# Left dexterous robotic hand

**Who needs it and why**
- A rental firm hires out robot arms by the week to laboratories, trade shows and integrators. Its customers want a five-fingered hand that handles objects made for people.
- Hired hands get knocked, dropped on benches and driven by beginners. The firm's own technicians refurbish them between hires.

**What it must do**
- Close each finger on its own, bending it at two joints. Bend the thumb, and swing it 90° across the palm.
- Move 0.45 kg with a fingertip and 1 kg with the thumb tip.
- Hold a 5 kg object in a full grip.
- Close the open fingers in 1 s or less, unloaded.
- Keep its grip when the supply is cut, and carry on from the same position when it returns.

**Hard use**
- 80 N backward on any one straight fingertip, without damage.
- A 50 N knock on the thumb tip, from the front or the side.
- Dry indoor rooms with some dust. No open gap at the root of the thumb.
- Thumb, and fingers as a set, exchanged with hand tools.

**Limits**
- Mass: 545 g.
- Length from mounting face to longest fingertip: 220 mm.
- Width across the palm: 95 mm.

**What it fits**
- The arm's adapter: a 38 mm spigot, 7 mm long, with four radial M3 screws at 90°, 4.5 mm from the mounting face.
- Supply 24 V DC, 2 A (48 W), and RS-485, on one four-core cable with a JST XA plug.

**Business**
- 2,000 left hands a year.
- A premium product; repair cost matters as much as price.
- The maker is a robotics company with its own machine shop and assembly. It buys in printed parts, sheet metal, castings, mouldings, forgings, springs, gears, electronics and surface treatment.

The designer's answer:

**What the loads ask**

1. **The knock sizes a finger, not the grip.** The middle finger is the worst case: 36 mm between its joints and 41 mm on to the loaded point of the pad. With both joints coupled, the end segment turns 2.034 times as fast as the knuckle when straight, so the tip's effective lever is 36 + 2.034 × 41 = 119.4 mm. Moving 0.45 kg asks 4.41 N × 0.1194 m = 0.53 N·m at the knuckle. The 80 N knock asks 9.55 N·m, eighteen times as much. Holding must therefore not depend on the motor.

**Where six motors fit**

2. **The finger motors stand upright in the palm.** A 10 × 32 mm gearmotor and its 38.5 mm screw housing make a 70.5 mm stack. Inside the middle finger, even all the length that the 220 mm limit leaves would stretch the first segment only to about 58 mm. Between flange and knuckles there are 94.5 mm. Fingers at a 21 mm pitch leave room for 15 mm wide drives side by side.

3. **One motor bends two joints.** A coupling link from the knuckle seat to the end segment makes the second joint follow. A motor for each second joint would add 4 × 13.75 = 55 g to a hand that has no mass to spare. The index finger's link is anchored nearer to the knuckle, so that it curls less and passes the thumb's root.

**Holding without power**

4. **An M4 × 0.7 screw pulls each finger.** A bronze slider on the screw pulls a 28 mm link, on a lever of 11.4 mm when straight, 15 mm midway and 11.9 mm when curled. The lead angle is 3.6°, well below the friction angle, so the screw holds with the motor off. Two alternatives lose:
   - A ball screw of the same lead turns back. At an estimated 750 N it puts 750 × 0.7 / 2π × 0.9 = 75 mN·m on a motor that peaks at 44, and so needs a brake.
   - A worm wheel at the knuckle, of 9.1 mm pitch radius, sees 9.55 / 0.0091 = 1,050 N. On one 5 mm wide tooth of module 0.7 that is 1,050 / (5 × 0.7 × 0.35) = 860 MPa, too much for bronze.

5. **The straight finger rests on a stop.** The knock puts 9.55 / 0.01144 = 835 N into the pull link. There the slider meets the knuckle seat, which spares the screw most of the pull. In a bent finger the screw and its thrust ball bearing carry an estimated 620 to 750 N, against the bearing's 900 N static rating. The motor shaft floats in the screw's socket, so the gearbox's shaft sees no thrust.

6. **The motor just suffices.** At its rated 24 mN·m and a friction of 0.15, the screw pulls 24 / 0.42 = 57 N. The slider's pin is 5 mm off the screw, which costs about an eighth in guide friction. That leaves 50 N × 11.4 mm = 0.57 N·m; with the joints' drag I rate it at 0.54.

**A thumb with two motions**

7. **The bending drive rides in the thumb.** Its screw pulls the tip, and a link to the carrier makes the thumb bend at its root. When open, 1 kg at the pad asks 9.81 N × 95 mm = 0.93 N·m, against 1.0 rated. The bone is also the drive's housing, which saves a piece.

8. **A worm swings it.** The pad is 51 mm from the swing axis, so 1 kg asks 0.50 N·m, against 0.55. The side knock gives 2.6 N·m, or 2.6 / 0.0091 = 286 N on a tooth, about 230 MPa by the sum above. Here a worm is strong enough, as the wheel's bronze yields at about 320 MPa, and its 4.8° lead should hold. A screw and link would need a toggle-free lever over 90°, which costs room in the palm's base.

**Carrying the fingers**

9. **A ribbed frame takes the load to the wrist.** The knock bends the frame with 80 N × 156 mm = 12.5 N·m at the foot of its windows. A plain 3 mm plate with those windows would reach 420 MPa there. Two ribs, 3 mm wide and 9.8 mm high, rise between the drives and bring the nominal stress to about 60 MPa. The frame is 7075-T6, on four M3 screws in two rows and a dowel.

10. **Finger segments are zinc castings.** At the crank pin the middle finger's cheeks see 835 / (2 × 1.8 × 3) = 77 MPa of bearing pressure, which rules out PC-ABS. Milled aluminium would be lighter, but curved skins and deep link channels on 16,000 segments a year favour dies. The price is mass that the hand can't afford. Joints run on 3 mm hardened pins in flanged bushes, with a wave washer against end float.

**Skin, wiring and restart**

11. **Soft skin only where it grips or moves.** Pads are silicone, and a silicone boot and gaiter cover the thumb's root. Back cover, palm shell and wrist collar are PC-ABS.

12. **Wires move little.** Each drive has one six-wire lead to the main board under the back cover. The thumb's lead runs in a braid close to the swing axis and through a grommet whose bore passes its plug. The supply cable enters by an M8 gland.

13. **Current is shared.** A wrist board turns 24 V into 12 V at 3 A, 36 W of the 48 W available. All six motors at rated current would take 5 × 0.55 + 0.38 = 3.13 A, so the controller caps the sum. Capacitors keep it alive until the encoder counts are saved; the drives have not moved when power returns.

**Making**

- **Milled aluminium:** frame, knuckle seats, swing base, thumb carrier and bone. The finger-drive housings start as an extruded bar. The bronze sliders are milled too.
- **Die-cast zinc, chromed:** finger segments, knuckle plate, thumb sleeve and tip. They need draft; pin holes are reamed in line afterwards.
- **Laser-cut tempered 420 steel:** links and swing stop. Link eyes are reamed in a jig. The guard round the thumb's motor is laser-cut and bent from aluminium sheet.
- **Turned:** flange, screws, shafts and thumb pins. The finger joint pins are cold-headed.
- **Moulded:** PC-ABS covers, and silicone pads cured onto their carriers.
- **Bought:** gearmotors, worm set, bearings, bushes, dowels, shims, gland and screws.

**Assembly and service**

1. Fit collar, swing drive, gland and wrist board to the flange.
2. Build drives, knuckle plate, fingers and main board on the frame. Fix this unit with four M3 screws from below.
3. Slide on the palm shell, then the thumb, held by one M4 screw.
4. Close the back cover with three screws from the palm side.

To change a thumb, take off the back cover, unplug the lead and free its tie, then remove the M4 screw. The palm shell then slides off. With the hand off the arm, the four M3 screws out, and the swing drive's lead and the link between the boards unplugged, the fingers lift off as a set.

**Check against the brief**

Three changes named below are not yet in the model: it still has the zinc castings, the boot's open hem and the frame's weak edge.

- **Separate finger motions, 90° thumb swing:** met; four motors bend two joints each, the thumb bends 35° and its swing stops stand 90° apart.
- **0.45 kg at a fingertip:** to be tested. The sum gives 0.54 N·m against 0.53 at the worst point, which leaves next to nothing for the finger's own weight and depends on grease. A lift may need the motor's 44 mN·m peak; how long it can bear that must be worked out.
- **1 kg at the thumb tip:** to be tested; 1.0 against 0.93 and 0.55 against 0.50 N·m, before the thumb's own weight, which must be added to both sums.
- **5 kg grip:** to be tested. The locked screws carry it, at 12.3 N a finger if the load is shared; all of it on one finger, 49 N, puts at most 49 × 119.4 / 11.44 = 511 N on the screw's bearing, against 900.
- **Closing in 1 s:** to be tested. At the motor's free speed, 18.9 mm at 23.3 mm/s takes 0.81 s, which leaves 0.19 s for drag and run-up.
- **Grip and position kept without power:** to be tested, above all the worm under vibration; if that creeps, it needs a smaller lead angle or a brake.
- **80 N on a fingertip:** to be tested. The frame is weakest at the index drive's lower screw, near its edge: an estimated 490 MPa against a yield of 503. The middle lead screw has an estimated margin of 1.2, and only 0.7 mm of bronze lies beside the slider's thread. Before release the frame must become wider or thicker at that screw, and the slider's stress be worked out.
- **50 N on the thumb:** to be tested. The coupling link's upper 2 mm dowel is the weakest piece, at an estimated 800 MPa against a tensile strength of about 1,700.
- **Drops on a bench:** not shown; the buyer must name a height, and the impact be worked out.
- **545 g:** missed. The estimate is 620 g, 14% over; zinc and steel are the price of strength. Before release the zinc pieces must become milled aluminium, at about 0.42 of their weight and at the cost of the machining that dies save. To lose 75 g, 75 / 0.58 = 129 g of zinc has to go. The castings hold 169 g; all of them in aluminium would save 0.58 × 169 = 98 g and bring the hand to 522 g. Their shapes are still to be worked out, before any die is ordered: the slots and pad beds have inside corners of 0.4 mm or less, too tight for a cutter at that depth, and with wider ones the links must still run free through the whole bend.
- **220 mm long, 95 mm wide:** met, at 197.5 and about 87 mm, the latter from the little finger to the gaiter.
- **Dust and gaps:** missed in part. The thumb's root is covered, but the boot's hem is open round the carrier. Before release it must close on carrier and lead with a soft fold, whose drag has to be tested: the bending drive has only 0.07 N·m to spare. The finger joints have no seals and need cleaning between hires.
- **Adapter, supply, bus and plug:** met. In the 38 mm bore the cable enters at 9.5 − 2.2 = 7.3 mm, above the 7 mm spigot; four M3 holes sit at 4.5 mm; 48 − 36 = 12 W is left for losses; the four cores end in a JST XAP-04V-1.
- **Exchange with hand tools:** met, with hex keys, though the fingers come off only after thumb and shell.
- **Price and repair cost:** not costed; both must be before release, with the finger joints' rivets, which a repair has to drill out.

design.py (build123d, millimetres) builds the pieces and their assembly, and ends with product, the parts list, where each made piece names the folder of its shop programs. Its other words: bodies: what moves as one, the first standing still; joins: how the copies of a body hold; joints: a tree, each at 0 in the pose drawn; flexible: thin and springy; stops: copies that meet at the end of a range; loops: pins that close a linkage; couples: gears, screws, belts and cables; order: each copy with the way it comes from, and how far; show: about six seconds of the product at work; stands: false if it is held, hung or bolted down; mounted: what a wall, door or bench holds; yearly: how many are made in a year; spec: the ratings, loads, sizes and flows of such a product; drives: what moves each axis; tools: tool points with their payload; harnesses: wires and cables with their ends, holds and runs, cut to length. Part 1 of 3:

FILE: design.py
"""Dexterous left hand: six geared drives move eleven joints through lead screws, a worm and rigid links."""

import math
from bisect import bisect
from collections import defaultdict
from functools import cache
from itertools import accumulate, chain

from build123d import *


# Wrist
FLANGE_D, FLANGE_H = 49, 18.5
DECK_D, DECK_Z = 41, 20  # spigot for the collar
PILOT_D, PILOT_H = 38, 16  # H7 bore for an arm adapter's spigot, 38 x 7; the wrist board lies above it
MOUNT_Z, MOUNT_ANGLES = 4.5, (45, 135, 225, 315)  # radial M3 holes
MOUNT_SINK = 4.2
GLAND_Z, GLAND_Y, GLAND_SEAT = 9.5, -23, 14
GLAND_THREAD, GLAND_PITCH, GLAND_STUB, GLAND_HEX, GLAND_H = 8, 1, 4, 11, 8  # M8 x 1, EN 60423
CABLE_D = 4.4
HOST_PLUG_SIZE, HOST_PLUG_PITCH, HOST_LATCH = (8.5, 12.3, 6.4), 2.5, (4, 0.7)  # JST XAP-04V-1, which latches in its header
PORT_AT, PORT = (-4.5, -5.5), (13, 8, 2.2)  # way through the deck for the board link
PEGS, PEG_D, PEG_H = ((-22.3, 0), (0, 22.3)), 2, 2  # pegs that clock the collar
COLLAR_Z = 27.5

# Palm skin. Rows: z, x0, x1, y0 (back), y1 (palm), widest line, fullness of back and palm, height of the knuckle ridges
SEAM_Y, WALL = -7, 1.5
PALM = [(COLLAR_Z, -31, 31, -25.3, 25.2, SEAM_Y, 2.1, 2.4, 0), (36, -35.5, 34.7, -25.3, 24, SEAM_Y, 2.6, 2.5, 0), (48, -38.7, 37.2, -24.7, 20.5, SEAM_Y, 3.2, 2.8, 0),
        (65, -41.8, 38.6, -23.7, 11.5, SEAM_Y, 3.8, 3.3, 0), (85, -44.2, 39.3, -22, 11, SEAM_Y, 4.6, 3.5, 0.6), (100, -44.8, 39, -20.3, 11, SEAM_Y, 5, 3.5, 1.2),
        (116, -44.8, 38.4, -18.3, 11, SEAM_Y, 5, 3.5, 1.4)]
COVER_GAP = (0.1, 0.15)  # to the collar and to the knuckle plate
COVER_INSET = (0.9, 1, 1, 0.7, 0.1, 0, 0)  # the palm shell's rim stands proud of the back cover
COLLAR = [(FLANGE_H, -24.9, 24.9, -24.9, 24.9, 0, 2, 2, 0), (23, -28.2, 28.2, -25.1, 25.05, -3.5, 2.05, 2.2, 0), PALM[0]]
SEAM_STEP, SEAM_STEP_Z = 5, (31, 46, 72, 84)  # beside the thumb the seam steps toward the back
PLATE_EDGE, PLATE_SLOPE, PLATE_T = (-18.5, 112.3), 33, 1.2  # the knuckle plate falls toward the palm
SCALLOP = 1.3  # and rises between the fingers
HOLLOW_X, HOLLOW_Y, HOLLOW_Z, HOLLOW_R = 6.5, 5.6, (37, 76), 6  # room for the thumb's swing
CORNER_R = 0.8  # inside corners of that hollow, half a wall
NOTCH_X, NOTCH_Y = 11.5, 2.4  # opening under the gaiter
ARCH_FOOT = (0.4, 6, 8)  # depth, length and degrees: the shell's wrist opening leans at its two feet, for the mould to shut there
GATE_TAB, GATE_DRAFT = (4, 1.5, 1), 8  # width, length and height of the tab that takes a cover's gate
GATE_RELIEF = (4, 0.8)  # the shell's lower edge clears the collar's gate, beside the notch and behind the gaiter
LEAD_HOLE, LEAD_HOLE_D, GROMMET = (15.5, 46), 12, (8, 16, 2)  # bore, flange and flange thickness of the grommet, which the thumb's JST SH 6 plug passes
COVER_SCREWS = ((-22.6, 82), (15.9, 82), (-2, 39))  # x, z
COVER_SCREW_Y, WELL_WALL, ROOT_R = 2.5, 1.2, 0.4  # seat of their heads, and their bosses
INSERT_D, INSERT_L, INSERT_HOLE, INSERT_BOSS, MOAT_WALL = 3.6, 4, 3.2, 7, 1.1  # heat-set inserts M2 x 4
PALM_PAD, PALM_PAD_R, PALM_PAD_T = ((-32, 46), (3, 46), (3, 78), (21, 78), (33, 92), (-37, 92)), 4, 2.5  # x, z
GAITER_AT, GAITER_TURN, GAITER_WALL = (21.4, 14.7), 48, 1.2
STRETCH = 1.05  # of silicone on its seat
GAITER_Z, FOLD_H, FOLD_R = 18.8, 5.4, (15.8, 18, 19.2)

# Frame
FRAME_Y, FRAME_T = -11, 3
FRAME_OUTLINE = ((-18.5, DECK_Z, 0), (18.5, DECK_Z, 0), (21, 30, 0), (21, 48, 4), (31, 56, 0), (34.5, 75, 0), (34.5, 87, 0), (18.1, 87, 1.5), (18.1, 99, 0), (14.1, 99, 0),
                 (14.1, 87, 1.5), (-21.6, 87, 1.5), (-21.7, 99, 0), (-26.4, 99, 0), (-25.5, 87, 1.5), (-41, 86, 0), (-40.5, 78, 0), (-33, 56, 0), (-23, 48, 4), (-21, 30, 0))  # x, z, inside radius
FRAME_WINDOWS = ((-16, -6, 33, 60), (2, 14.2, 33, 60))  # x0, x1, z0, z1
RIBS, RIB_W, RIB_H, RIB_TOP = ((-17, -22.2), (17, 15.4)), 3, 9.8, 78  # x at foot and top: they rise between the drives
HEEL, TOE_W, FOOT_H = (20, 6.5), 7, 9.5  # the foot: a heel behind the plate, and a toe under each rib
HEEL_SCREWS, TOE_SCREWS, FOOT_THREAD = ((-6, -14.2), (6, -14.2)), ((-15, -4.5), (15, -4.5)), 7
FOOT_DOWEL_AT, FOOT_DOWEL = (0, -14.2), 4.5
PLATE_SCREWS = ((-24, 95), (16.1, 95))
PLATE_LUG_W, PLATE_LUG_T = 3.8, 5
CHEEK_GAP = 0.5  # between the knuckle plate and a curled finger, both as cast

# Boards
BOARD_T, BOARD_Z, BOARD_BOSS_R, BOARD_BOSS_T = 1, 52, 2.2, 4.5
BOARD_OUTLINE = ((-30, 0), (30, 0), (30, 26), (12, 26), (12, 44), (-18.5, 44), (-18.5, 26), (-30, 26))
BOARD_SCREWS = ((-26.5, 19.5), (26.5, 19.5), (-1.5, 24))
SOCKET_PITCH, LINK_SOCKET_X = 9.9, 8.1
SOCKETS = {name: (k - 2.5) * SOCKET_PITCH for k, name in enumerate(("little", "swing", "ring", "middle", "thumb", "index"))}
WRIST_BOARD_R, WRIST_BOARD_FLAT, WRIST_BOARD_Z = 18, -10, 14
WRIST_BOARD_SCREWS, WRIST_BOARD_NOTCH = ((-14.5, 2), (14.5, 2)), (11.5, -1.2)  # its corners are cut away for the toes' screws
GAP_PAD, GAP_PAD_Y = (22, 10, 2.5), 9  # squeezed by a fifth between the deck and the copper behind converter, coil and diode

# Fingers: knuckle x, splay, proximal length, distal length, coupling link, travel
KNUCKLE_Z = 114.5
FINGERS = {"index": (27, 2, 29, 47, 29, 78), "middle": (6, 0, 36, 47, 36, 78), "ring": (-15, -4, 29, 47, 29, 75), "little": (-36, -6, 25, 33, 25, 76)}
MIDDLE_Y = 7  # the middle joint stands this far toward the palm
HUB_R, CRANK_NOSE_R, EAR_R, EAR_ROOM = 4.5, 3, 4.2, 4.6
CRANK = (15, 39)  # pull pin from the knuckle: radius, degrees above the palm's normal
ANCHOR, INDEX_ANCHOR = (6.4, -42), (5.8, -46)  # fixed pin of the coupling link; the index curls less, to pass the thumb's root
ROCKER_R = 6  # its other pin, from the middle joint
FORK_W, FORK_GAP = 6, 2.2
CHANNEL_W, TONGUE_W, SPOT_FACE_D = 6.4, 6.5, 8  # as cast; both are machined where the bushes' flanges bear
CHEEK_CUT_D, CHEEK_CUTS = 40, ((15, -30), (11.3, 46))  # the side cutter, and its centre from knuckle and middle joint
JOINT_SPRING = (3.2, 7, 0.4)  # bore, outside, working height: it holds each finger joint against its other cheek
LUG_R, EYE_R, CRANK_EYE_R = 4, 2.2, 3.4
LINK_T, LINK_W, PULL_LINK = 2, 3.2, 28
TAB_H, TAB_TOP, SEAT_SLOT_Z, SEAT_TOE, SEAT_ROOT_R = 15, -8.5, -7, 7.5, 1.6  # of the knuckle seat
DRAFT, SHUT_OFF = 1, 5  # degrees; the second where the halves of a mould shut on each other

# Screw drive
MOTOR_D, MOTOR_L, GEARBOX_L, ENCODER_D, ENCODER_L = 10, 32, 9, 8, 3
MOTOR_FLANGE, MOTOR_FLANGE_T, MOTOR_PILOT_H, MOTOR_RECESS = (15, 11), 1.5, 0.8, 7
MOTOR_AMPS, RAIL_AMPS = 0.55, 3
MOTOR_SCREWS, MOTOR_THREAD = ((5.7, 3.7), (-5.7, -3.7)), 4.2
SHAFT_D, SHAFT_FLAT, SHAFT_L = 2, 0.7, 3.8
SOCKET_L, SOCKET_PLAY, SOCKET_RELIEF = 3, 0.05, (2.6, 1.1)  # the shaft floats in a milled socket, so no thrust reaches the gearbox
LEAD_Z, LEAD_Y = ENCODER_L / 2 - MOTOR_L, -17.5  # the leads leave the encoder's side and rise behind the frame
DRIVE_W, DRIVE_T, DRIVE_FOOT, DRIVE_THREAD = 15, 12, 7, 6
GUIDE_D, GUIDE_SLOT, GUIDE_L, SLOT_SILL = 7, 5.2, 31.5, 1.2
DRIVE_TOP, DRIVE_SLOPE, DRIVE_LAND = -11, 30, (SEAT_ROOT_R, 3)  # from the knuckle; the flat on which the knuckle seat stands
DRIVE_REBATE, REBATE_D = (5, 1.5, 21.5), 6  # x, y and z from which the housing's corners are milled away for lightness, above the palm shell's bosses
DRIVE_SCREWS, SEAT_SCREWS = ((-5.25, 18), (5.25, 10.5)), ((-5.25, 28), (5.25, 28))
BEARING, BEARING_WASHER_T = (5, 10, 4), 1.2  # thrust ball bearing F5-10M
BEARING_SEAT, JOURNAL_D, JOURNAL_L = 10.05, 4.98, 2.6  # slip fits
SCREW_D, SCREW_PITCH, SCREW_END, COLLAR_D = 4, 0.7, 1, 8  # M4
THRUST_WASHER = (2.1, 6.8, 0.8)  # in the motor's recess, under the screw's collar: it takes a knock on the back of a finger
SHIM, END_PLAY = (3, 6, 0.3), 0.05  # DIN 988; each screw and the worm is gauged, and takes 0.1 to 0.55 of shim for 0.03 to 0.08 of end play
COUPLING_Z = round(SHIM[2] + THRUST_WASHER[2] + END_PLAY, 2)
SLIDER_H, SLIDER_PIN_Y, SLIDER_PIN_Z, SLIDER_CHAMFER, SLIDE_PLAY = 12, 5, 4.5, 0.5, 0.06
BUSH = (3, 4.5, 2, 7.5, 0.5)  # bore, seat, length, flange, flange thickness
CRANK_BUSH, THUMB_CRANK_BUSH, SPACER = (3, 4.5, 6), (3, 4.5, 10), (2.2, 4)  # bore, outside, length
PIN_D, PIVOT_D, PRESS, LIGHT_PRESS, SLIP, RUN = 2, 3, 0.02, 0.01, 0.02, 0.03
LEAD_IN, PIN_LEAD_IN, RIVET_HEAD = 0.3, 0.15, 0.5  # chamfers; pins in zinc slip in and are riveted into countersinks
M2_HEAD, M3_HEAD, M4_HEAD = 3.8, 6.72, 8.96  # countersunk: DIN 7991, ISO 10642
SINK_RUN = 4  # a countersink runs out this many times its depth, on rounded cheeks
JOINT_PIN_L, TIP_PIN_L, THUMB_CRANK_PIN_L = 12, 16, 15

# Thumb
SWING_AT, SWING_OPEN, SWING_RANGE = (23.5, 20), 8, 90
THUMB_AT, THUMB_LEAN, BEND_RANGE = (-18.5, 60), 35, 35
BEND_PIN, TIP_PIN = (14, -4), (-4.5, 48)  # y toward the pad, z along the thumb
THUMB_CRANK, THUMB_EYE_R = (11.8, 18), 3.2
THUMB_ANCHOR, THUMB_ROCKER_R = (9, 162.5), 7
THUMB_PULL_LINK, THUMB_COUPLER, THUMB_KNEE, THUMB_WAIST = 17.5, 52, (41, -3, 2.6), (49, -3.9, -2.6)
THUMB_COUPLER_X, THUMB_ROCKER_END = 3.75, -6.9  # its upper pin ends blind in the near cheek
THUMB_DRIVE_AT, THUMB_GUIDE_L = (-3, 13.5), 21.8  # the guide's end stops the slider
BONE_W, BONE_FRONT, BONE_NECK, THUMB_FORK, THUMB_CHANNEL_W = 9, 2, ((2, 35, 0), (2.2, 45.2, -3.2)), 10.1, 10.3
SLEEVE_SCREW, SLEEVE_SCREW_X, SLEEVE_BOSS_R = (0, 29.5), 10.2, 1.9
GUARD_T, GUARD_END, GUARD_FRONT, GUARD_SCREW = 1.5, -20, -0.5, (3.8, 17.2)  # a channel round the motor, under the boot
TIE_Z, TIE_WINDOW, THUMB_LEAD_TURN = -6, (6, 4), 150  # the lead's tie on the motor, and its room in the guard
SLEEVE = [(21.5, -10.1, 10.1, -11.1, 11.4, 0, 2.7, 2.5), (44.5, -10.55, 10.55, -11.55, 12.5, 0, 3.4, 3.2)]
SLEEVE_MOUTH, SLEEVE_SCALLOP = ((-14, 43.5), (-4.5, 44), (30, 39)), 5.5  # y, z; cut back round the tip's ear
SLEEVE_BORE = [(20, -9.15, 9.15, -10.2, 10.45, 0, 2.7, 2.7), (32.5, -8.8, 8.8, -9.85, 10.1, 0, 2.7, 2.7), (45, -9.65, 9.65, -10.65, 11.65, 0, 3.4, 3.2)]
BOOT = [(-25, -11.4, 11.4, -13, 22, 0, 3.1, 3.5), (-4, -12, 12, -14, 21.5, 0, 2.8, 3.5), (11, -12, 12, -14.3, 16.2, 0, 2.8, 3), (15, -12, 12, -14.3, 14.6, 0, 2.9, 2.8),
        (19.5, -11.7, 11.7, -12.6, 13.3, 0, 3.3, 2.5), (24.5, -11.55, 11.55, -12.45, 13.05, 0, 2.8, 2.5)]
BOOT_WALL, BOOT_HEM = 1, ((24, -6), (9, -14), (-2, -23), (-16, -22))
BOOT_LIP_T, BOOT_LIP = 1.2, (10.8, 19.6, 0.6)  # the sleeve clamps this lip on bone and guard; width, depth and middle of its opening
THUMB_TIP = [(42, -8.6, 8.6, -10, 10, 0, 3.2, 4), (48, -8.6, 8.6, -9.8, 10.2, -0.3, 3.2, 4.6), (53, -8.6, 8.6, -8.6, 10.4, -0.7, 3.2, 5), (59, -8.5, 8.5, -6.6, 10.6, -1.5, 2.6, 2.4),
             (65, -7.9, 7.9, -6, 9.2, -2.5, 2.4, 2.2), (70, -6.3, 6.3, -5.9, 5.8, -3.3, 2.3, 2.1), (73, -4.1, 4.1, -5.7, 1.6, -3.8, 2.1, 2.1), (74.6, -1.2, 1.2, -5, -2.2, -4, 2, 2)]
THUMB_PAD_BED = ((0.6, 57), (-3.3, 76))
DIMPLE_ROWS, DIMPLE_Z, DIMPLE_PITCH, DIMPLE_R, DIMPLE_DEPTH = (6, 5, 6, 5, 4, 3), 60, 2.2, 0.7, 0.3  # grip pattern of the thumb's pad

# Thumb swing
MODULE, WHEEL_TEETH, WHEEL_W, WHEEL_D, WORM_D, BACKLASH = 0.7, 26, 5, 20, 8.4, 0.03  # a matched worm and throated wheel
WHEEL_R = MODULE * WHEEL_TEETH / 2
WORM_Z, WORM_FACE_X, WORM_Y = 29.5, 8.2, SWING_AT[1] - WHEEL_R - WORM_D / 2
WORM_L, WORM_HUB, WORM_BUSH = 10, (7, 3.5), (3, 4.5, 2, 6, 0.5)  # the worm's ends bear on the bushes' flanges
WORM_SHAFT_D, WORM_SHAFT_HEAD, WORM_SHAFT_FLAT = 2.99, (5, 5), (1.2, 3)
BASE_T, BASE_ARM_T, BASE_WALL, BASE_TOP, BASE_EAR_R, BASE_END_R = 3.5, 4.3, 6.7, 34.9, 3.9, 7.8
WORM_AT = BASE_WALL + WORM_BUSH[4] + SHIM[2] + END_PLAY / 2
WORM_LUG_X, WORM_LUG_Y, WORM_LUG = WORM_FACE_X + WORM_AT + WORM_L + END_PLAY / 2 + WORM_BUSH[4], WORM_Y + 3, (2, 7, 0.4)  # carries the worm's far end
BUTTRESS, BUTTRESS_TOP = 1.5, 27  # backs the lug against the worm's thrust
BASE_SCREWS = ((6.5, -4.3), (3, 16.5))
POST_D, POST_TOP, POST_BORE = 12, 50, 20
WHEEL_SEAT_D, WHEEL_FLAT = 11, 4.9
SWING_BUSH, UPPER_SWING_BUSH, JOURNAL_ROOT_R = (7, 8, 6, 12, 0.5), (6, 8, 6), 0.4
SWING_FOOT_D, SWING_FOOT_FLATS, RECESS_MOUTH = 14, 12, 3.5  # the shaft stands in a recess of the base, which holds it by its flats
SWING_SCREW_D, SWING_THREAD = 4, 8.4  # M4, tightened to 4.5 kN
SPIGOT_D, SPIGOT_SEAT = 6, 1.4  # the button's hollow dowel passes the base, and locates the shaft's foot
BUTTON_D, BUTTON_H, BUTTON_NECK_D, BUTTON_BORE, GAITER_SQUEEZE = 11, 2.4, 8.5, 4.2, 0.2  # the gaiter is stretched over the button's neck and clamped under its head
KEEPER_Y, KEEPER_Z, KEEPER_GROOVE = 3.4, 39, (4.7, 2.2)
KEEPER_SPOT_D, KEEPER_SPOT_X = 3.3, 4.5  # spot faces on the round post, where the keeper's drill starts and leaves
STOP_T, STOP_R, STOP_REACH = 1.5, 7.3, 10.2  # one lobe of the stop plate meets the base's lug at the open end, the other its wall at full swing

UP = (Align.CENTER, Align.CENTER, Align.MIN)
DOWN = (Align.CENTER, Align.CENTER, Align.MAX)
CUT = Mode.SUBTRACT
TAPER = math.tan(math.radians(DRAFT))


def polar(radius, degrees, centre=(0, 0)):
    return centre[0] + radius * math.cos(math.radians(degrees)), centre[1] + radius * math.sin(math.radians(degrees))


def meeting(a, reach, b, radius, side):
    """The point that lies reach from a and radius from b, to the left (1) or right (-1) of the line from a to b."""
    span = math.dist(a, b)
    spread = math.acos((reach**2 + span**2 - radius**2) / (2 * reach * span))
    return polar(reach, math.degrees(math.atan2(b[1] - a[1], b[0] - a[0]) + side * spread), a)


def hanging(pin, length, y):
    """The lower eye of a link that hangs from pin and is guided along z at y."""
    return y, pin[1] - math.sqrt(length**2 - (pin[0] - y) ** 2)


def belt(*wheels):
    """The outline that runs anticlockwise round circles (u, v, radius); 0 is a corner, a negative radius a hollow."""
    ends = []
    for a, b in zip(wheels, wheels[1:] + wheels[:1]):
        way = math.degrees(math.atan2(b[1] - a[1], b[0] - a[0]) - math.acos((a[2] - b[2]) / math.dist(a[:2], b[:2])))
        ends.append((Vector(polar(a[2], way, a)), Vector(polar(b[2], way, b))))
    edges = []
    for (start, end), (onward, _) in zip(ends, ends[1:] + ends[:1]):
        edges.append(Edge.make_line(start, end))
        if (onward - end).length > 1e-6:
            edges.append(Edge.make_tangent_arc(end, end - start, onward))
    return Face(Wire(edges))


def outline(*corners):
    return belt(*((u, v, 0) for u, v in corners))


def ridges(x):
    """From -0.5 between the fingers to 0.5 behind each knuckle."""
    first, pitch = FINGERS["index"][0], FINGERS["index"][0] - FINGERS["middle"][0]
    return 0.5 * math.cos(2 * math.pi * (min(max(x, first - 3 * pitch), first) - first) / pitch)


def section(z, x0, x1, y0, y1, mid, back, palm, ridge=0, side=0, spans=12, crease=True):
    """A rounded section at z: x0 to x1 wide at y = mid, y0 to y1 deep; back and palm: 2 an ellipse, 5 nearly square. side keeps one half; without crease the halves meet smoothly."""
    x, half, edges = (x0 + x1) / 2, (x1 - x0) / 2, []
    for deep, power, wave in ((y1 - mid, palm, 0), (y0 - mid, back, ridge)):
        lean, fine = 1.5 * TAPER * abs(deep), []
        for k in range(401):
            turn = k * math.pi / 400
            rise = math.sin(turn) ** (2 / power) if 0 < k < 400 else 0
            across = x + (half - lean * rise) * math.copysign(abs(math.cos(turn)) ** (2 / power), math.cos(turn))
            fine.append(Vector(across, mid + (deep - wave * ridges(across)) * rise, z))
        run = [0, *accumulate((b - a).length for a, b in zip(fine, fine[1:]))]
        spots = [(bisect(run, s := run[-1] * k / spans) - 1, s) for k in range(1, spans)]
        points = [fine[0], *(fine[i] + (fine[i + 1] - fine[i]) * ((s - run[i]) / (run[i + 1] - run[i])) for i, s in spots), fine[-1]]
        ways = [Vector(-lean * crease, way * deep, 0).normalized() * (run[-1] / spans) for way in (1, -1)]
        edges.append(Edge.make_spline(points, ways, parameters=list(range(spans + 1)), scale=False))
    return Face(Wire([edges[side < 0], Edge.make_line((x0, mid, z), (x1, mid, z))] if side else edges))


def evenly(rows, count):
    """Rows at even steps, on curves that pass through the given ones without overshoot."""
    steps = [math.hypot(b[0] - a[0], max(abs(v - u) for u, v in zip(a[1:5], b[1:5]))) for a, b in zip(rows, rows[1:])]
    rates = [[(v - u) / h for u, v in zip(a, b)] for a, b, h in zip(rows, rows[1:], steps)]
    slopes = [rates[0], *([2 * p * q / (p + q) if p * q > 0 else 0 for p, q in zip(a, b)] for a, b in zip(rates, rates[1:])), rates[-1]]
    for i in range(count):
        s, k = i * sum(steps) / (count - 1), 0
        while k < len(steps) - 1 and s > steps[k]:
            s, k = s - steps[k], k + 1
        t, h = s / steps[k], steps[k]
        yield [(1 + 2 * t) * (1 - t) ** 2 * a + t * (1 - t) ** 2 * h * p + t * t * (3 - 2 * t) * b + t * t * (t - 1) * h * q
               for a, b, p, q in zip(rows[k], rows[k + 1], slopes[k], slopes[k + 1])]


def sections(rows, wall=0, side=0, count=16, spans=12, crease=True):
    """Sections for a smooth loft through rows; with wall, for the room inside it, which runs past its ends and its seam."""
    rows, inner = list(evenly(rows, count)), []
    for k, row in enumerate(rows):
        a, b = rows[max(k - 1, 0)], rows[min(k + 1, count - 1)]
        past = 0.2 * ((k == count - 1) - (k == 0)) if wall else 0
        sides = [row[i] + wall * math.hypot(1, (b[i] - a[i]) / (b[0] - a[0])) * (1 if i % 2 else -1) for i in range(1, 5)]
        inner.append(section(row[0] + past, *sides, row[5] - 0.2 * side * bool(wall), *row[6:], side=side, spans=spans, crease=crease))
    return inner


def wedge(width, y0, y1, y=0):
    """Section of a die blade that is width wide at y and grows toward +Y."""
    low, high = (width / 2 + (v - y) * TAPER for v in (y0, y1))
    return outline((-low, y0), (low, y0), (high, y1), (-high, y1))


def blade(width, profile, y=0):
    """A drafted slot with the given side view."""
    with BuildPart() as slot:
        extrude(wedge(width, -15, 25, y), amount=90, both=True)
        extrude(Plane.YZ * profile, amount=width, both=True, mode=Mode.INTERSECT)
        fillet(slot.edges(), 0.4)
    return slot.part


def cross_hole(centre, diameter, width, chamfer=LEAD_IN):
    """A hole along x through cheeks that are width across, with both mouths chamfered."""
    r, inner, out = diameter / 2, width / 2 - chamfer, SINK_RUN * chamfer
    with BuildPart() as hole:
        revolve(outline((-inner - out, 0), (inner + out, 0), (inner + out, r + out), (inner, r), (-inner, r), (-inner - out, r + out)), Axis.X)
    return Pos(0, *centre) * hole.part


def toward_palm(y):
    """A plane at y that looks to the palm; its points are (x, -z)."""
    return Plane((0, y, 0), x_dir=(1, 0, 0), z_dir=(0, 1, 0))


def toward_back(y):
    """A plane at y that looks to the back of the hand; its points are (x, z)."""
    return Plane.XZ.offset(-y)


PLATE_TOP = Plane((0, *PLATE_EDGE), x_dir=(1, 0, 0), z_dir=(0, *polar(1, 90 - PLATE_SLOPE)))
KNUCKLES = {name: Location((size[0], FRAME_Y, KNUCKLE_Z), (0, size[1], 0)) for name, size in FINGERS.items()}
DRIVE_Z, THREAD_Z = DRIVE_TOP - GUIDE_L - DRIVE_FOOT, DRIVE_FOOT + 0.2
FINGER_DRIVE = Location((0, DRIVE_T / 2, DRIVE_Z))
CARRIER = Location((*SWING_AT, 0), (0, 0, 90 + SWING_OPEN))
ON_CARRIER = Location((0, *THUMB_AT), (THUMB_LEAN, 0, 0))
THUMB = CARRIER * ON_CARRIER
SWING_DRIVE = Plane((WORM_FACE_X, WORM_Y, WORM_Z), x_dir=(0, 1, 0), z_dir=(1, 0, 0)).location
GAITER = Location((*GAITER_AT, 0), (0, 0, GAITER_TURN))
HOST_PLUG = Location((-25, 20, HOST_PLUG_SIZE[2] / 2), (0, 0, 52))
WHEEL_Z = WORM_Z - WHEEL_W / 2
CRANK_PIN, ANCHOR_PIN, INDEX_ANCHOR_PIN = polar(*CRANK), polar(*ANCHOR), polar(*INDEX_ANCHOR)
ROCKER_PIN = polar(ROCKER_R, 226)
SLIDER_FORK_Y = SLIDER_PIN_Y - EYE_R - 0.1
SLIDER_HOLE = ((SLIDER_PIN_Y, 0), PIN_D - LIGHT_PRESS, GUIDE_SLOT - 0.1, PIN_LEAD_IN)
THUMB_CRANK_PIN, THUMB_ANCHOR_PIN = polar(*THUMB_CRANK, TIP_PIN), polar(*THUMB_ANCHOR, BEND_PIN)
THUMB_ROCKER_PIN = meeting(THUMB_ANCHOR_PIN, THUMB_COUPLER, TIP_PIN, THUMB_ROCKER_R, -1)
THUMB_SLIDER_PIN = hanging(THUMB_CRANK_PIN, THUMB_PULL_LINK, THUMB_DRIVE_AT[0] + SLIDER_PIN_Y)
COUPLER_EYES, PULL_EYES = (PIN_D + RUN, PIN_D - LIGHT_PRESS), (CRANK_BUSH[1], PIN_D + RUN)  # a coupling link grips its upper pin
CHEEKS = -FORK_W / 2 - BUSH[4], FORK_W / 2 + BUSH[4] + JOINT_SPRING[2]
BONE_BACK, BONE_SHOULDER = THUMB_DRIVE_AT[0] - DRIVE_T / 2, THUMB_DRIVE_AT[1] + DRIVE_FOOT
WORM_GRUB_Z, BUTTON_Z = WORM_AT + WORM_HUB[1] / 2, GAITER_Z + GAITER_SQUEEZE - BUTTON_H


def point(frame, x=0, y=0, z=0):
    return list((frame * Pos(x, y, z)).position)


def way(frame, x=0, y=0, z=0):
    return list((frame * Pos(x, y, z)).position - frame.position)


HOUSING_SCREWS = [tuple(point(knuckle * FINGER_DRIVE, x, 0, z)[::2]) for knuckle in KNUCKLES.values() for x, z in DRIVE_SCREWS]
GAITER_POST, GAITER_HOLE_D = point(GAITER.inverse(), *SWING_AT)[:2], BUTTON_NECK_D / STRETCH


# Wrist and frame


def make_wrist_flange():
    with BuildPart() as flange:
        Cylinder(FLANGE_D / 2, FLANGE_H, align=UP)
        Cylinder(DECK_D / 2, DECK_Z, align=UP)
        Cylinder(PILOT_D / 2, PILOT_H, align=UP, mode=CUT)
        rims = flange.edges().filter_by(GeomType.CIRCLE).group_by(Axis.Z)
        chamfer(rims[0] + rims[-1], 0.5)
        with Locations(*[Rot(0, 0, turn) * Location((FLANGE_D / 2, 0, MOUNT_Z), (0, 90, 0)) for turn in MOUNT_ANGLES]):
            Cylinder(1.5, 14, mode=CUT)
            Cone(MOUNT_SINK / 2 - 1, MOUNT_SINK / 2 + 1, 2, mode=CUT)
        with Locations(toward_back(GLAND_Y) * Pos(0, GLAND_Z)):
            Cylinder(GLAND_SEAT / 2, 3, align=UP, mode=CUT)
            Hole(GLAND_THREAD / 2, 7)
        with BuildSketch(Plane.XY.offset(DECK_Z)):
            with Locations(*HEEL_SCREWS, *TOE_SCREWS):
                Circle(1.7)
            with Locations(*BASE_SCREWS):
                Circle(1.5)
            with Locations(FOOT_DOWEL_AT):
                Circle((PIN_D - PRESS) / 2)
            with Locations(*WRIST_BOARD_SCREWS):
                Circle(1)
            with Locations(PORT_AT):
                RectangleRounded(*PORT)
        extrude(amount=PILOT_H - DECK_Z, mode=CUT)
        with Locations(*[(x, y, FLANGE_H) for x, y in PEGS]):
            Cylinder(PEG_D / 2 + 0.05, PEG_H + 0.5, align=DOWN, mode=CUT)
    return flange.part


def frame_face():
    with BuildSketch() as plate:
        Polygon(*[corner[:2] for corner in FRAME_OUTLINE], align=None)
        for x, z, radius in FRAME_OUTLINE:
            if radius:
                fillet(plate.vertices().sort_by_distance((x, z, 0))[0], radius)
        for x0, x1, z0, z1 in FRAME_WINDOWS:
            with Locations(((x0 + x1) / 2, (z0 + z1) / 2)):
                RectangleRounded(x1 - x0, z1 - z0, 2, mode=CUT)
    return plate.sketch


def rib_face(k):
    """A rib with its toe."""
    (foot, top), x = RIBS[k], TOE_SCREWS[k][0]
    with BuildSketch() as rib:
        add(belt((foot - RIB_W / 2, DECK_Z + FOOT_H, 0), (foot + RIB_W / 2, DECK_Z + FOOT_H, 0), (top, RIB_TOP, RIB_W / 2)))
        with Locations((x, DECK_Z)):
            Rectangle(TOE_W, FOOT_H, align=(Align.CENTER, Align.MIN))
        fillet(rib.vertices().sort_by_distance((x, DECK_Z + FOOT_H, 0))[0], 3.5)
    return rib.face()


def make_palm_frame():
    front = toward_back(FRAME_Y)
    board_screws = [(x, BOARD_Z + z) for x, z in BOARD_SCREWS]
    with BuildPart() as frame:
        extrude(front * frame_face(), amount=FRAME_T, dir=(0, -1, 0))
        for k in range(len(RIBS)):
            extrude(front * rib_face(k), amount=RIB_H, dir=(0, 1, 0))
        with Locations((0, FRAME_Y, DECK_Z)):
            Box(*HEEL, FOOT_H, align=(Align.CENTER, Align.MAX, Align.MIN))
        with BuildSketch(front), Locations(*board_screws):
            Circle(BOARD_BOSS_R)
        extrude(amount=BOARD_BOSS_T)
        with Locations(front.offset(FRAME_T)), Locations(*HOUSING_SCREWS, *PLATE_SCREWS):
            CounterSinkHole(1.1, 1.9, FRAME_T, 90)
        with Locations(front):
            with Locations(*COVER_SCREWS):
                Hole(1.2)
            with Locations(*board_screws):
                Hole(1)
        with Locations(Pos(0, 0, DECK_Z)):
            with Locations(*HEEL_SCREWS, *TOE_SCREWS):
                Cylinder(1.5, FOOT_THREAD, align=UP, mode=CUT)
            with Locations(FOOT_DOWEL_AT):
                Cylinder((PIN_D + RUN) / 2, FOOT_DOWEL, align=UP, mode=CUT)
                Cone(PIN_D / 2 + LEAD_IN, PIN_D / 2, LEAD_IN, align=UP, mode=CUT)
    return frame.part


def above_plate(depth=0):
    """All that lies above the knuckle plate's scalloped face, or above a face that much lower."""
    first, pitch = FINGERS["little"][0], FINGERS["index"][0] - FINGERS["middle"][0]
    wave = [(first + k * pitch / 2, k % 2 * SCALLOP - depth) for k in range(-5, 12)]
    with BuildPart() as above:
        with BuildSketch(Plane(PLATE_TOP.origin, x_dir=(1, 0, 0), z_dir=-PLATE_TOP.y_dir)):
            with BuildLine():
                Spline(*wave)
                Polyline(wave[-1], (wave[-1][0], 90 - depth), (wave[0][0], 90 - depth), wave[0])
            make_face()
        extrude(amount=110, both=True)
    return above.part


def plate_window():
    """Way through the knuckle plate for a seat's tab and neck and for the pull link."""
    with BuildSketch() as window:
        with Locations((0, -FRAME_T / 2 - 0.2)):
            Rectangle(DRIVE_W + 0.8, FRAME_T + 1.2)
        Rectangle(FORK_W + 1.8, CRANK[0] + 2.5, align=(Align.CENTER, Align.MIN))
        fillet(window.vertices(), 0.6)
    return window.sketch


@cache
def knuckle_plate_casting():
    with BuildPart() as rim:  # the palm shell slides on round the plate's edge
        with Locations((0, SEAM_Y - COVER_GAP[0], PALM[4][0])):
            Box(120, 30, KNUCKLE_Z - PALM[4][0], align=(Align.CENTER, Align.MIN, Align.MIN))
        add(palm_body(WALL + COVER_GAP[1], 1), mode=CUT)
    with BuildPart() as plate:
        for x, z in PLATE_SCREWS:
            with BuildSketch(Plane.XY.offset(z - 2.5)), Locations((x, FRAME_Y + PLATE_LUG_T / 2 + 0.1)):
                RectangleRounded(PLATE_LUG_W, PLATE_LUG_T, 0.5)
            extrude(amount=20, taper=-DRAFT)
        add(above_plate(PLATE_T))
        add(above_plate(), mode=CUT)
        add(palm_body(), mode=Mode.INTERSECT)
        add(rim.part, mode=CUT)
        for knuckle in KNUCKLES.values():
            x, y, z = point(knuckle, 0, 0, -8)
            with BuildSketch(Plane.XY.offset(z)), Locations(Location((x, y), 0.6 * knuckle.orientation.Y)):
                add(plate_window())
            extrude(amount=15, both=True, mode=CUT)
        for name, (_, splay, *_, travel) in FINGERS.items():
            if splay:  # the outer cheek of a splayed finger dips into a relief
                curled = belt((0, 0, HUB_R + CHEEK_GAP), (*polar(CRANK[0], CRANK[1] - travel), CRANK_NOSE_R + CHEEK_GAP))
                extrude(KNUCKLES[name] * (Plane.YZ * curled), amount=math.copysign(DRIVE_W / 2, splay), mode=CUT)
    return plate.part


def make_knuckle_plate():
    with BuildPart() as plate:
        add(knuckle_plate_casting())
        with Locations(toward_back(FRAME_Y)), Locations(*PLATE_SCREWS):
            Hole(1, PLATE_LUG_T + 1)
    return plate.part


# Covers


@cache
def palm_body(wall=0, side=0):
    rows = [(row[0], row[1] + inset, row[2] - inset, *row[3:]) for row, inset in zip(PALM, COVER_INSET)] if side < 0 else PALM
    with BuildPart() as body:
        loft(sections(rows, wall, side, spans=32))
    return body.part


@cache
def collar_body(wall=0):
    with BuildPart() as body:
        loft(sections(COLLAR, wall, count=5, spans=16, crease=wall <= 0))
    return body.part


def cover_limits(side):
    """What lies between the collar and the knuckle plate; the lower edge has draft."""
    with BuildPart() as room:
        with Locations(Location((0, SEAM_Y, COLLAR_Z + COVER_GAP[0]), (0.6 * side, 0, 0))):
            Box(140, 100, 140, align=UP)
        add(above_plate(PLATE_T + COVER_GAP[1] if side < 0 else 0), mode=CUT)
    return room.part


def seam_step(gap=0):
    """Where the palm shell reaches past the seam into the back cover."""
    (start, low, high, end), r = SEAM_STEP_Z, 12
    y, deep = SEAM_Y + 0.3 - gap, SEAM_Y - SEAM_STEP - gap + r
    with BuildPart() as room:
        extrude(Plane.YZ.offset(PALM[0][2] - 3) * belt((y, start, 0), (y + 25, start - 1, 0), (y + 25, end + 1, 0), (y, end, 0), (deep, high, r), (deep, low, r)), amount=30, dir=(1, 0, 0))
    return room.part


def shell_cheek():
    with BuildPart() as cheek:
        loft([Pos(x - WALL / 2, 0, z) * wedge(WALL - 0.1, SEAM_Y - SEAM_STEP - 1, SEAM_Y + 0.2, SEAM_Y) for z, _, x, *_ in evenly(PALM, 16)])
        add(seam_step(), mode=Mode.INTERSECT)
    return cheek.part


def gate_plane(side):
    """Just inside a cover's wall, where its gate tab begins; x runs to the wrist, z into the hand."""
    return Plane((0, PALM[0][4 if side > 0 else 3] - side * (WALL - 0.1), COLLAR_Z + COVER_GAP[0] + GATE_TAB[1]), x_dir=(0, 0, -1), z_dir=(0, -side, 0))


def gate_tab(side):
    """The runner is clipped off its underside, which hangs free inside the collar."""
    wide, long, high = GATE_TAB
    with BuildPart() as tab:
        with BuildSketch(gate_plane(side)):
            Rectangle(2 * long, wide, align=(Align.MIN, Align.CENTER))
        extrude(amount=high, taper=GATE_DRAFT)
        split(bisect_by=Plane.XY.offset(COLLAR_Z + COVER_GAP[0]))
    return tab.part


def back_cover_room():
    with BuildPart() as room:
        with BuildSketch(toward_back(FRAME_Y)), Locations(*COVER_SCREWS):  # the wall is thinned round each boss, against sink marks
            Circle(INSERT_BOSS / 2 + WALL)
        extrude(amount=20, taper=DRAFT)
        add(palm_body(MOAT_WALL, -1), mode=Mode.INTERSECT)
        add(palm_body(WALL, -1))
        for x, z in COVER_SCREWS:  # bosses for heat-set inserts
            with Locations(toward_back(FRAME_Y - FRAME_T) * Pos(x, z)):
                Cone(INSERT_BOSS / 2, INSERT_BOSS / 2 + 12 * TAPER, 12, align=UP, mode=CUT)
    return room.part


def insert_holes():
    with BuildPart() as holes:
        for x, z in COVER_SCREWS:
            depth = 9.8 if z < BOARD_Z else 6.9
            with Locations(toward_back(FRAME_Y - FRAME_T) * Pos(x, z)):
                Cone(INSERT_HOLE / 2, INSERT_HOLE / 2 - 0.01 * depth, depth, align=UP)
    return holes.part


def make_back_cover():
    with BuildPart() as cover:
        add(palm_body(0, -1))
        add(back_cover_room(), mode=CUT)
        add(cover_limits(-1), mode=Mode.INTERSECT)
        add(gate_tab(-1))
        add([insert_holes(), seam_step(COVER_GAP[0])], mode=CUT)
    return cover.part


def thumb_hollow(grown=0):
    with BuildPart() as hollow:
        with BuildSketch(toward_palm(HOLLOW_Y - grown)), Locations((HOLLOW_X - grown, -sum(HOLLOW_Z) / 2)):
            RectangleRounded(50, HOLLOW_Z[1] - HOLLOW_Z[0] + 2 * grown, HOLLOW_R + grown, align=(Align.MIN, Align.CENTER))
        extrude(amount=30, taper=-DRAFT)
        fillet(hollow.faces().sort_by(Axis.Y)[0].edges(), CORNER_R + grown)
    return hollow.part


def post_slot():
    x, y = SWING_AT
    return belt((x, y, POST_D / 2 + 0.5), (x + 7.5, y + 15, 0), (x - 7.5, y + 15, 0))


def shell_openings():
    """Notch for the swing drive, relief for the collar's gate, slot for the thumb's post, and hole for its lead."""
    with BuildPart() as openings:
        with BuildSketch(toward_palm(NOTCH_Y)), Locations((NOTCH_X, WALL + 1 - HOLLOW_Z[0])):
            RectangleRounded(40, 20, 1, align=(Align.MIN, Align.MIN))
        extrude(amount=30, taper=-DRAFT)
        with BuildSketch(toward_palm(SWING_AT[1])), Locations((NOTCH_X, -COLLAR_Z)):
            RectangleRounded(2 * GATE_RELIEF[0], 2 * GATE_RELIEF[1], ROOT_R)
        extrude(amount=10, taper=-DRAFT)
        extrude(Plane.XY.offset(HOLLOW_Z[0] - 4) * post_slot(), amount=5)
        with Locations(toward_palm(HOLLOW_Y - WALL) * Pos(LEAD_HOLE[0], -LEAD_HOLE[1])):
            Cone(LEAD_HOLE_D / 2, LEAD_HOLE_D / 2 + 0.2, 3, align=UP)
    return openings.part


def screw_wells(grown=0):
    """The wells in which the cover screws sit; grown by a wall, their bosses, which stand on the drives or on the frame."""
    with BuildPart() as wells:
        for x, z in COVER_SCREWS:
            foot = FRAME_Y + (0 if z < BOARD_Z else DRIVE_T)
            with Locations(toward_palm(FRAME_Y + DRIVE_T if grown else COVER_SCREW_Y) * Pos(x, -z)):
                Cone(2.2 + grown, 2.2 + grown + 28 * TAPER, 28, align=UP)
            with Locations(toward_palm(foot) * Pos(x, -z)):
                Cone(1.15 + grown, 1.3 + grown, 14, align=UP)
    return wells.part


def palm_shell_room():
    with BuildPart() as room:
        add(palm_body(WALL, 1))
        add(thumb_hollow(WALL), mode=CUT)
        fillet(room.edges(Select.NEW), CORNER_R)
        add(screw_wells(WELL_WALL), mode=CUT)
        deep, long, lean = ARCH_FOOT
        with BuildSketch(Plane.XY.offset(COLLAR_Z)), Locations((0, SEAM_Y - COVER_GAP[0])):
            Trapezoid(2 * (PALM[0][2] - WALL + deep), long, 90 - lean, align=(Align.CENTER, Align.MIN))
        extrude(amount=WALL)
    return room.part


def make_palm_shell():
    with BuildPart() as shell:
        add(palm_body(0, 1))
        add(thumb_hollow(), mode=CUT)
        add(palm_shell_room(), mode=CUT)
        add(cover_limits(1), mode=Mode.INTERSECT)
        add(gate_tab(1))
        add(shell_cheek())
        split(screw_wells(WELL_WALL), bisect_by=toward_back(SEAM_Y + 1), mode=Mode.ADD)
        add(screw_wells(), mode=CUT)
        add(shell_openings(), mode=CUT)
    return shell.part


def collar_notch():
    with BuildPart() as notch:
        with BuildSketch(Plane.XY.offset(DECK_Z)), Locations((NOTCH_X, NOTCH_Y)):
            Rectangle(25, 28, align=(Align.MIN, Align.MIN))
        extrude(amount=10, taper=-3)
    return notch.part


def collar_room():
    with BuildPart() as room:
        add(collar_body(WALL))
        split(bisect_by=Plane.XY.offset(DECK_Z))
        fillet(room.faces().sort_by(Axis.Z)[0].edges(), 2 * ROOT_R)
        add(collar_notch())
        with Locations((0, 0, FLANGE_H)):
            Cone(DECK_D / 2 + 0.1, DECK_D / 2 + 0.2, DECK_Z - FLANGE_H, align=UP)
    return room.part


def make_wrist_collar():
    with BuildPart() as collar:
        add(collar_body())
        add(collar_room(), mode=CUT)
        with Locations(*[(x, y, FLANGE_H) for x, y in PEGS]):
            Cone(PEG_D / 2 - 0.15, PEG_D / 2 - 0.05, PEG_H, align=DOWN)
    return collar.part


def palm_pad_patch():
    with BuildPart() as patch:
        with BuildSketch(toward_back(30)) as shape:
            Polygon(*PALM_PAD, align=None)
            fillet(shape.vertices(), PALM_PAD_R)
        extrude(amount=30)
        add(screw_wells(0.3), mode=CUT)
    return patch.part


def make_palm_pad():
    with BuildPart() as pad:
        add(palm_pad_patch())
        add(palm_body(-PALM_PAD_T, 1), mode=Mode.INTERSECT)
        add(palm_body(0, 1), mode=CUT)
    return pad.part


def gaiter_body(wall=0):
    """Three round folds, one above the other."""
    crest, wheels = FOLD_H / 2 - 0.7, []
    for k, radius in enumerate(FOLD_R):
        z = GAITER_Z + crest + k * (FOLD_H + 0.7)
        wheels += [(radius - crest, z, crest - wall), (radius - 0.1, z + FOLD_H / 2 + 0.3, -0.6 - wall)]
    with BuildPart() as body:
        revolve(Plane.XZ * belt((0, GAITER_Z + wall, 0), *wheels[:-1], (0, GAITER_Z + 3 * FOLD_H - wall, 0)), Axis.Z)
    return body.part.rotate(Axis.Z, 180)


def gaiter_slot():
    """Way for the thumb's post; it widens toward its mouth."""
    (x, y), slot, long = GAITER_POST, POST_D / 2 + 0.4, 8
    mouth = slot + long * math.tan(math.radians(SHUT_OFF))
    return belt((x, y, slot), (x - long, y + mouth, 0), (x - long, y - mouth, 0))


def gaiter_seats():
    """Palm shell and collar, on which its edge lies."""
    return [GAITER.inverse() * body for body in (palm_body(-0.1), collar_body(-0.2))]


def make_thumb_gaiter():
    with BuildPart() as gaiter:
        add(gaiter_body())
        add(gaiter_body(GAITER_WALL), mode=CUT)
        for seat in gaiter_seats():
            add(seat, mode=CUT)
        extrude(Plane.XY.offset(GAITER_Z + 3 * FOLD_H) * gaiter_slot(), amount=2, both=True, mode=CUT)
        with Locations((*GAITER_POST, GAITER_Z)):
            Hole(GAITER_HOLE_D / 2, 2)
    return gaiter.part


# Screw drive


def housing_top():
    """From back to front: room for the root of the seat's tab, the land, and a slope under the knuckle plate."""
    top, (start, end) = DRIVE_FOOT + GUIDE_L, DRIVE_LAND
    corners = (0, top - start), (start, top), (end, top), (DRIVE_T, top - (DRIVE_T - end) * math.tan(math.radians(DRIVE_SLOPE)))
    return [(y - DRIVE_T / 2, z) for y, z in corners]


def make_drive_housing():
    length = DRIVE_FOOT + GUIDE_L
    with BuildPart() as housing:
        extrude(Plane.YZ * outline((-DRIVE_T / 2, 0), (DRIVE_T / 2, 0), *housing_top()[::-1]), amount=DRIVE_W / 2, both=True)
        add(drive_bores(length), mode=CUT)
        extrude(guide_slot(DRIVE_FOOT + SLOT_SILL, length), amount=DRIVE_T / 2, dir=(0, 1, 0), mode=CUT)
        x, y, z = DRIVE_REBATE
        with BuildSketch(toward_back(y)), Locations((0, z + length / 2)), GridLocations(2 * x + REBATE_D, 0, 2, 1):
            SlotOverall(length, REBATE_D, rotation=90)
        extrude(amount=-DRIVE_T, mode=CUT)
        with Locations((0, 0, length)):
            Cone(GUIDE_D / 2 - LEAD_IN, GUIDE_D / 2 + LEAD_IN, 2 * LEAD_IN, align=DOWN, mode=CUT)
        with Locations(toward_back(-DRIVE_T / 2)), Locations(*DRIVE_SCREWS, *SEAT_SCREWS):
            Cylinder(1, DRIVE_THREAD, align=DOWN, mode=CUT)
    return housing.part


def guide_slot(start, end):
    """Way for the slider's tongue, on its floor inside the guide bore."""
    with BuildSketch(toward_back(SCREW_D / 2)) as slot, Locations((0, start)):
        RectangleRounded(GUIDE_SLOT, end - start, 1.5, align=(Align.CENTER, Align.MIN))
    return slot.sketch


def drive_bores(length):
    """Bearing seat, guide bore and the motor's threads."""
    with BuildPart() as bores:
        Cylinder(GUIDE_D / 2, length, align=UP)
        Cylinder(BEARING_SEAT / 2, DRIVE_FOOT, align=UP)
        Cone(BEARING_SEAT / 2 + LEAD_IN, BEARING_SEAT / 2, LEAD_IN, align=UP)
        with Locations(*MOTOR_SCREWS):
            Cylinder(0.8, MOTOR_THREAD, align=UP)
    return bores.part


def flatted(diameter, flat):
    with BuildSketch() as shape:
        Circle(diameter / 2)
        with Locations((0, flat)):
            Rectangle(diameter, diameter, align=(Align.CENTER, Align.MIN), mode=CUT)
    return shape.sketch

def socket_face():
    """Takes the gearmotor's 2 mm shaft by its flat; the cutter runs out past both ends of the flat."""
    flat = SHAFT_FLAT + SOCKET_PLAY / 2
    with BuildSketch() as shape:
        add(flatted(SHAFT_D + SOCKET_PLAY, flat))
        with Locations((0, flat - SOCKET_RELIEF[1] / 2)):
            SlotOverall(*SOCKET_RELIEF)
    return shape.sketch


def shaft_socket():
    with BuildPart() as socket:
        extrude(Plane.XY.offset(COUPLING_Z) * socket_face(), amount=SOCKET_L)
        with Locations((0, 0, COUPLING_Z)):
            Cone(SHAFT_D / 2 + LEAD_IN, LEAD_IN, SHAFT_D / 2, align=UP)
    return socket.part


def screw_profile(guide):
    """Diameter and z, from the tip to the collar."""
    seat, top = DRIVE_FOOT - BEARING[2], DRIVE_FOOT + guide - SCREW_END
    return [(SCREW_D - 1, top), (SCREW_D, top - 0.5), (SCREW_D, seat + JOURNAL_L + 0.5), (JOURNAL_D, seat + JOURNAL_L), (JOURNAL_D, seat), (COLLAR_D, seat), (COLLAR_D, COUPLING_Z)]


def turned(profile):
    with BuildPart() as body:
        with BuildSketch(Plane.XZ):
            Polygon((0, profile[-1][1]), *[(d / 2, z) for d, z in profile[::-1]], (0, profile[0][1]), align=None)
        revolve(axis=Axis.Z)
    return body.part


def make_lead_screw(guide=GUIDE_L):
    with BuildPart() as screw:
        add(turned(screw_profile(guide)))
        add(shaft_socket(), mode=CUT)
    return screw.part


def make_thumb_screw():
    return make_lead_screw(THUMB_GUIDE_L)


def slider_face():
    """A round body and a tongue, relieved where they meet."""
    with BuildSketch() as shape:
        Circle((GUIDE_D - SLIDE_PLAY) / 2)
        Rectangle(GUIDE_SLOT - 0.1, SLIDER_PIN_Y + EYE_R, align=(Align.CENTER, Align.MIN))
        with Locations((-3.6, 3), (3.6, 3)):
            Circle(1.3, mode=CUT)
    return shape.face()


def make_slider():
    d, low, high = GUIDE_D - SLIDE_PLAY, -SLIDER_PIN_Z, SLIDER_H - SLIDER_PIN_Z
    with BuildPart() as slider:
        add(turned([(d - 2 * SLIDER_CHAMFER, high), (d, high - SLIDER_CHAMFER), (d, low + SLIDER_CHAMFER), (d - 2 * SLIDER_CHAMFER, low)]))
        Box(GUIDE_SLOT, DRIVE_T, 2 * EYE_R, align=(Align.CENTER, Align.MIN, Align.CENTER))
        extrude(slider_face(), amount=SLIDER_H, both=True, mode=Mode.INTERSECT)
        Hole(SCREW_D / 2)
        with Locations((0, SLIDER_FORK_Y)):
            Box(FORK_GAP, DRIVE_T, 2 * SLIDER_H, align=(Align.CENTER, Align.MIN, Align.CENTER), mode=CUT)
        add(cross_hole(*SLIDER_HOLE), mode=CUT)
    return slider.part


# Fingers


def seat_side():
    """Hub, anchor lug, the tab behind the drive housing, and the sole that stands on the housing and stops the slider when the finger is straight."""
    foot, r = DRIVE_TOP - TAB_H, SEAT_ROOT_R
    return belt((0, 0, LUG_R), (-FRAME_T - 3.5, -8, -3.5), (-FRAME_T, foot, 0), (0, foot, 0), (r, DRIVE_TOP - r, -r), (SEAT_TOE, DRIVE_TOP, 0), (*ANCHOR_PIN, EYE_R + 0.1))


def make_knuckle_seat(anchor=ANCHOR_PIN):
    with BuildPart() as seat:
        extrude(Plane.YZ * seat_side(), amount=DRIVE_W / 2, both=True)
        with Locations(*[(side * (FORK_W / 2 + 5), 0, TAB_TOP) for side in (-1, 1)]):
            Box(10, 20, 25, align=UP, mode=CUT)
            Box(10, 12, 12, align=(Align.CENTER, Align.MIN, Align.CENTER), mode=CUT)
        with Locations((0, 0, SEAT_SLOT_Z)):
            Box(FORK_GAP, 20, 20, align=UP, mode=CUT)
        add([cross_hole((0, 0), BUSH[1], FORK_W), cross_hole(anchor, PIN_D - PRESS, FORK_W, PIN_LEAD_IN)], mode=CUT)
        with Locations(toward_back(-FRAME_T) * Pos(0, DRIVE_Z)), Locations(*SEAT_SCREWS):
            CounterSinkHole(1.1, 1.9, FRAME_T, 90)
    return seat.part


def make_index_knuckle_seat():
    return make_knuckle_seat(INDEX_ANCHOR_PIN)


def proximal_parting(length, z):
    return MIDDLE_Y * (z + HUB_R) / (length + EAR_R + HUB_R)


def proximal_channel(length):
    """Room for the links: open to the palm, and through the back at both joints. The cheeks have stock for milling only round their pins."""
    low, high = CHEEKS
    with BuildPart() as channel, Locations(((low + high) / 2, 0)):
        add(blade(CHANNEL_W, outline((-7, -7), (20, -8), (20, length + 8), (-7, length + 7), (-7, length - 6), (0.1, length - 7), (-2.6, 5.5), (-7, 5))))
        add(blade(high - low, outline((-0.3, 13), (20, 12), (20, length - 7.5), (0.6, length - 8)), y=-2))
    return channel.part


@cache
def proximal_body(length):
    waist = [(-5, 6.9, -4.8), (2, 7.1, -4.8), (10, 6.4, -3.6), (0.6 * length, 5.8, -2.5), (length - 4, 6.5, -1.2), (length + 5, 6.6, 0)]  # z, half width, back
    with BuildPart() as body:
        loft(sections([(z, -half, half, back, 17, proximal_parting(length, z), 3.2, 4) for z, half, back in waist]))
    return body.part


def proximal_side(length):
    return belt((0, 0, HUB_R), (*CRANK_PIN, CRANK_NOSE_R), (12, length - 13, 3), (MIDDLE_Y + EAR_R + 3, length - 6, -3), (MIDDLE_Y, length, EAR_R),
                (MIDDLE_Y - EAR_R - 1.2, length + 1.2, -1), (-3, length - 2, 0), (-6, 7, 0))


@cache
def proximal_casting(length):
    with BuildPart() as casting:
        add(proximal_body(length))
        add(proximal_channel(length), mode=CUT)
        extrude(Plane.YZ * proximal_side(length), amount=10, both=True, mode=Mode.INTERSECT)
    return casting.part


def proximal_holes(length):
    return [(centre, PIVOT_D + SLIP, JOINT_PIN_L, RIVET_HEAD) for centre in ((0, 0), (MIDDLE_Y, length), CRANK_PIN)]


def reamed(casting, holes):
    """A casting with its cross holes."""
    with BuildPart() as piece:
        add(casting)
        add([cross_hole(*hole) for hole in holes], mode=CUT)
    return piece.part


def cheek_cuts(length):
    return [polar(*cut, joint) for cut, joint in zip(CHEEK_CUTS, ((0, 0), (MIDDLE_Y, length)))]


def make_proximal(length=FINGERS["index"][2]):
    with BuildPart() as proximal:
        add(reamed(proximal_casting(length), proximal_holes(length)))
        with BuildSketch(Plane.YZ.offset(CHEEKS[0])), Locations(*cheek_cuts(length)):
            Circle(CHEEK_CUT_D / 2)
        extrude(amount=CHEEKS[1] - CHEEKS[0], mode=CUT)
    return proximal.part


def make_long_proximal():
    return make_proximal(FINGERS["middle"][2])


def make_short_proximal():
    return make_proximal(FINGERS["little"][2])


def distal_spine(length):
    """y and z of the widest line: at the joint, at the fixed bend, and at the tip."""
    bend = 0.48 * length
    return (0, 0), (1, bend), (1 + (length - bend) * math.tan(math.radians(15)), length)


def distal_mid(length, z):
    joint, bend, tip = distal_spine(length)
    a, b = (joint, bend) if z < bend[1] else (bend, tip)
    return a[0] + (b[0] - a[0]) * (z - a[1]) / (b[1] - a[1])


def distal_rows(length):
    slim = 1 if length > 40 else 0.9
    sizes = [(0.5, 6, 6), (4.5, 6.8, 6.7), (0.33 * length, 6.2, 6), (0.48 * length, 6 * slim, 6), (0.7 * length, 5.7 * slim, 5.2), (length - 5.5, 5.3 * slim, 4.6),
             (length - 2.6, 4.5 * slim, 3.9), (length - 0.8, 2.8 * slim, 2.4), (length, 0.7, 0.6)]  # z, half width, half depth
    return [(z, -half, half, distal_mid(length, z) - deep, distal_mid(length, z) + deep, distal_mid(length, z), 2.4, 2.4) for z, half, deep in sizes]


@cache
def distal_body(length):
    with BuildPart() as body:
        loft(sections(distal_rows(length), count=30))
    return body.part


def pad_room(length):
    """What the pad takes of a distal segment: the palm side, and a plug that cores the casting out."""
    _, bend, tip = distal_spine(length)
    bed = [(1.8, 9), (bend[0] + 1.4, bend[1]), (tip[0] + 1.7, length + 1)]
    with BuildPart() as room:
        loft(sections([(z, x0 + 1.7, x1 - 1.7, y0 + 1.6, y1, mid + 2.2, 2.6, 2.4) for z, x0, x1, y0, y1, mid, *_ in distal_rows(length)[1:7]], count=10))
        extrude(Plane.YZ * outline((-8, 10.4), (16, 9.6), (16, length - 3), (-8, length - 6)), amount=10, both=True, mode=Mode.INTERSECT)
        extrude(Plane.YZ * outline((18, 8), (18, length + 1), *bed[::-1]), amount=10, both=True)
    return room.part


def distal_slot():
    return blade(FORK_GAP, outline((-9, -8), (9, -9), (9, 7.6), (-3.8, 7), (-3.4, 0.2), (-9, -0.4)), y=-6)


def tongue_side():
    return belt((0, 0, LUG_R - 0.2), (3.4, 6, 0), (-4.5, 6, 0), (*ROCKER_PIN, EYE_R))


@cache
def distal_casting(length):
    with BuildPart() as tongue:
        extrude(Plane.YZ * tongue_side(), amount=FORK_W, both=True)
        wide, slim = TONGUE_W / 2, TONGUE_W / 2 - 9 * TAPER
        extrude(Pos(0, ROCKER_PIN[0]) * outline((wide, 0), (slim, 9), (-slim, 9), (-wide, 0), (-slim, -9), (slim, -9)), amount=10, both=True, mode=Mode.INTERSECT)
    with BuildPart() as casting:
        add(distal_body(length))
        with BuildSketch(Plane.YZ):  # room for the proximal segment's ears, and a bevel to bend into
            Circle(EAR_ROOM)
            Polygon((-9, 2), (-9, -2), (9, -2), (9, 6.2), (-0.8, EAR_ROOM - 0.1), (-3, 1.2), align=None)
        extrude(amount=10, both=True, mode=CUT)
        add(tongue.part)
        add(distal_slot(), mode=CUT)
        add(pad_room(length), mode=CUT)
    return casting.part


DISTAL_HOLES = [((0, 0), BUSH[1], FORK_W), (ROCKER_PIN, PIN_D + RUN, TONGUE_W, PIN_LEAD_IN)]


def make_distal(length=FINGERS["index"][3]):
    with BuildPart() as distal:
        add(reamed(distal_casting(length), DISTAL_HOLES))
        with Locations(*[Location((side * FORK_W / 2, 0, 0), (0, 90 * side, 0)) for side in (-1, 1)]):
            Cylinder(SPOT_FACE_D / 2, 1, align=UP, mode=CUT)
    return distal.part


def make_short_distal():
    return make_distal(FINGERS["little"][3])


def make_finger_pad(length=FINGERS["index"][3]):
    with BuildPart() as pad:
        add(distal_body(length))
        add(pad_room(length), mode=Mode.INTERSECT)
    return pad.part


def make_short_finger_pad():
    return make_finger_pad(FINGERS["little"][3])
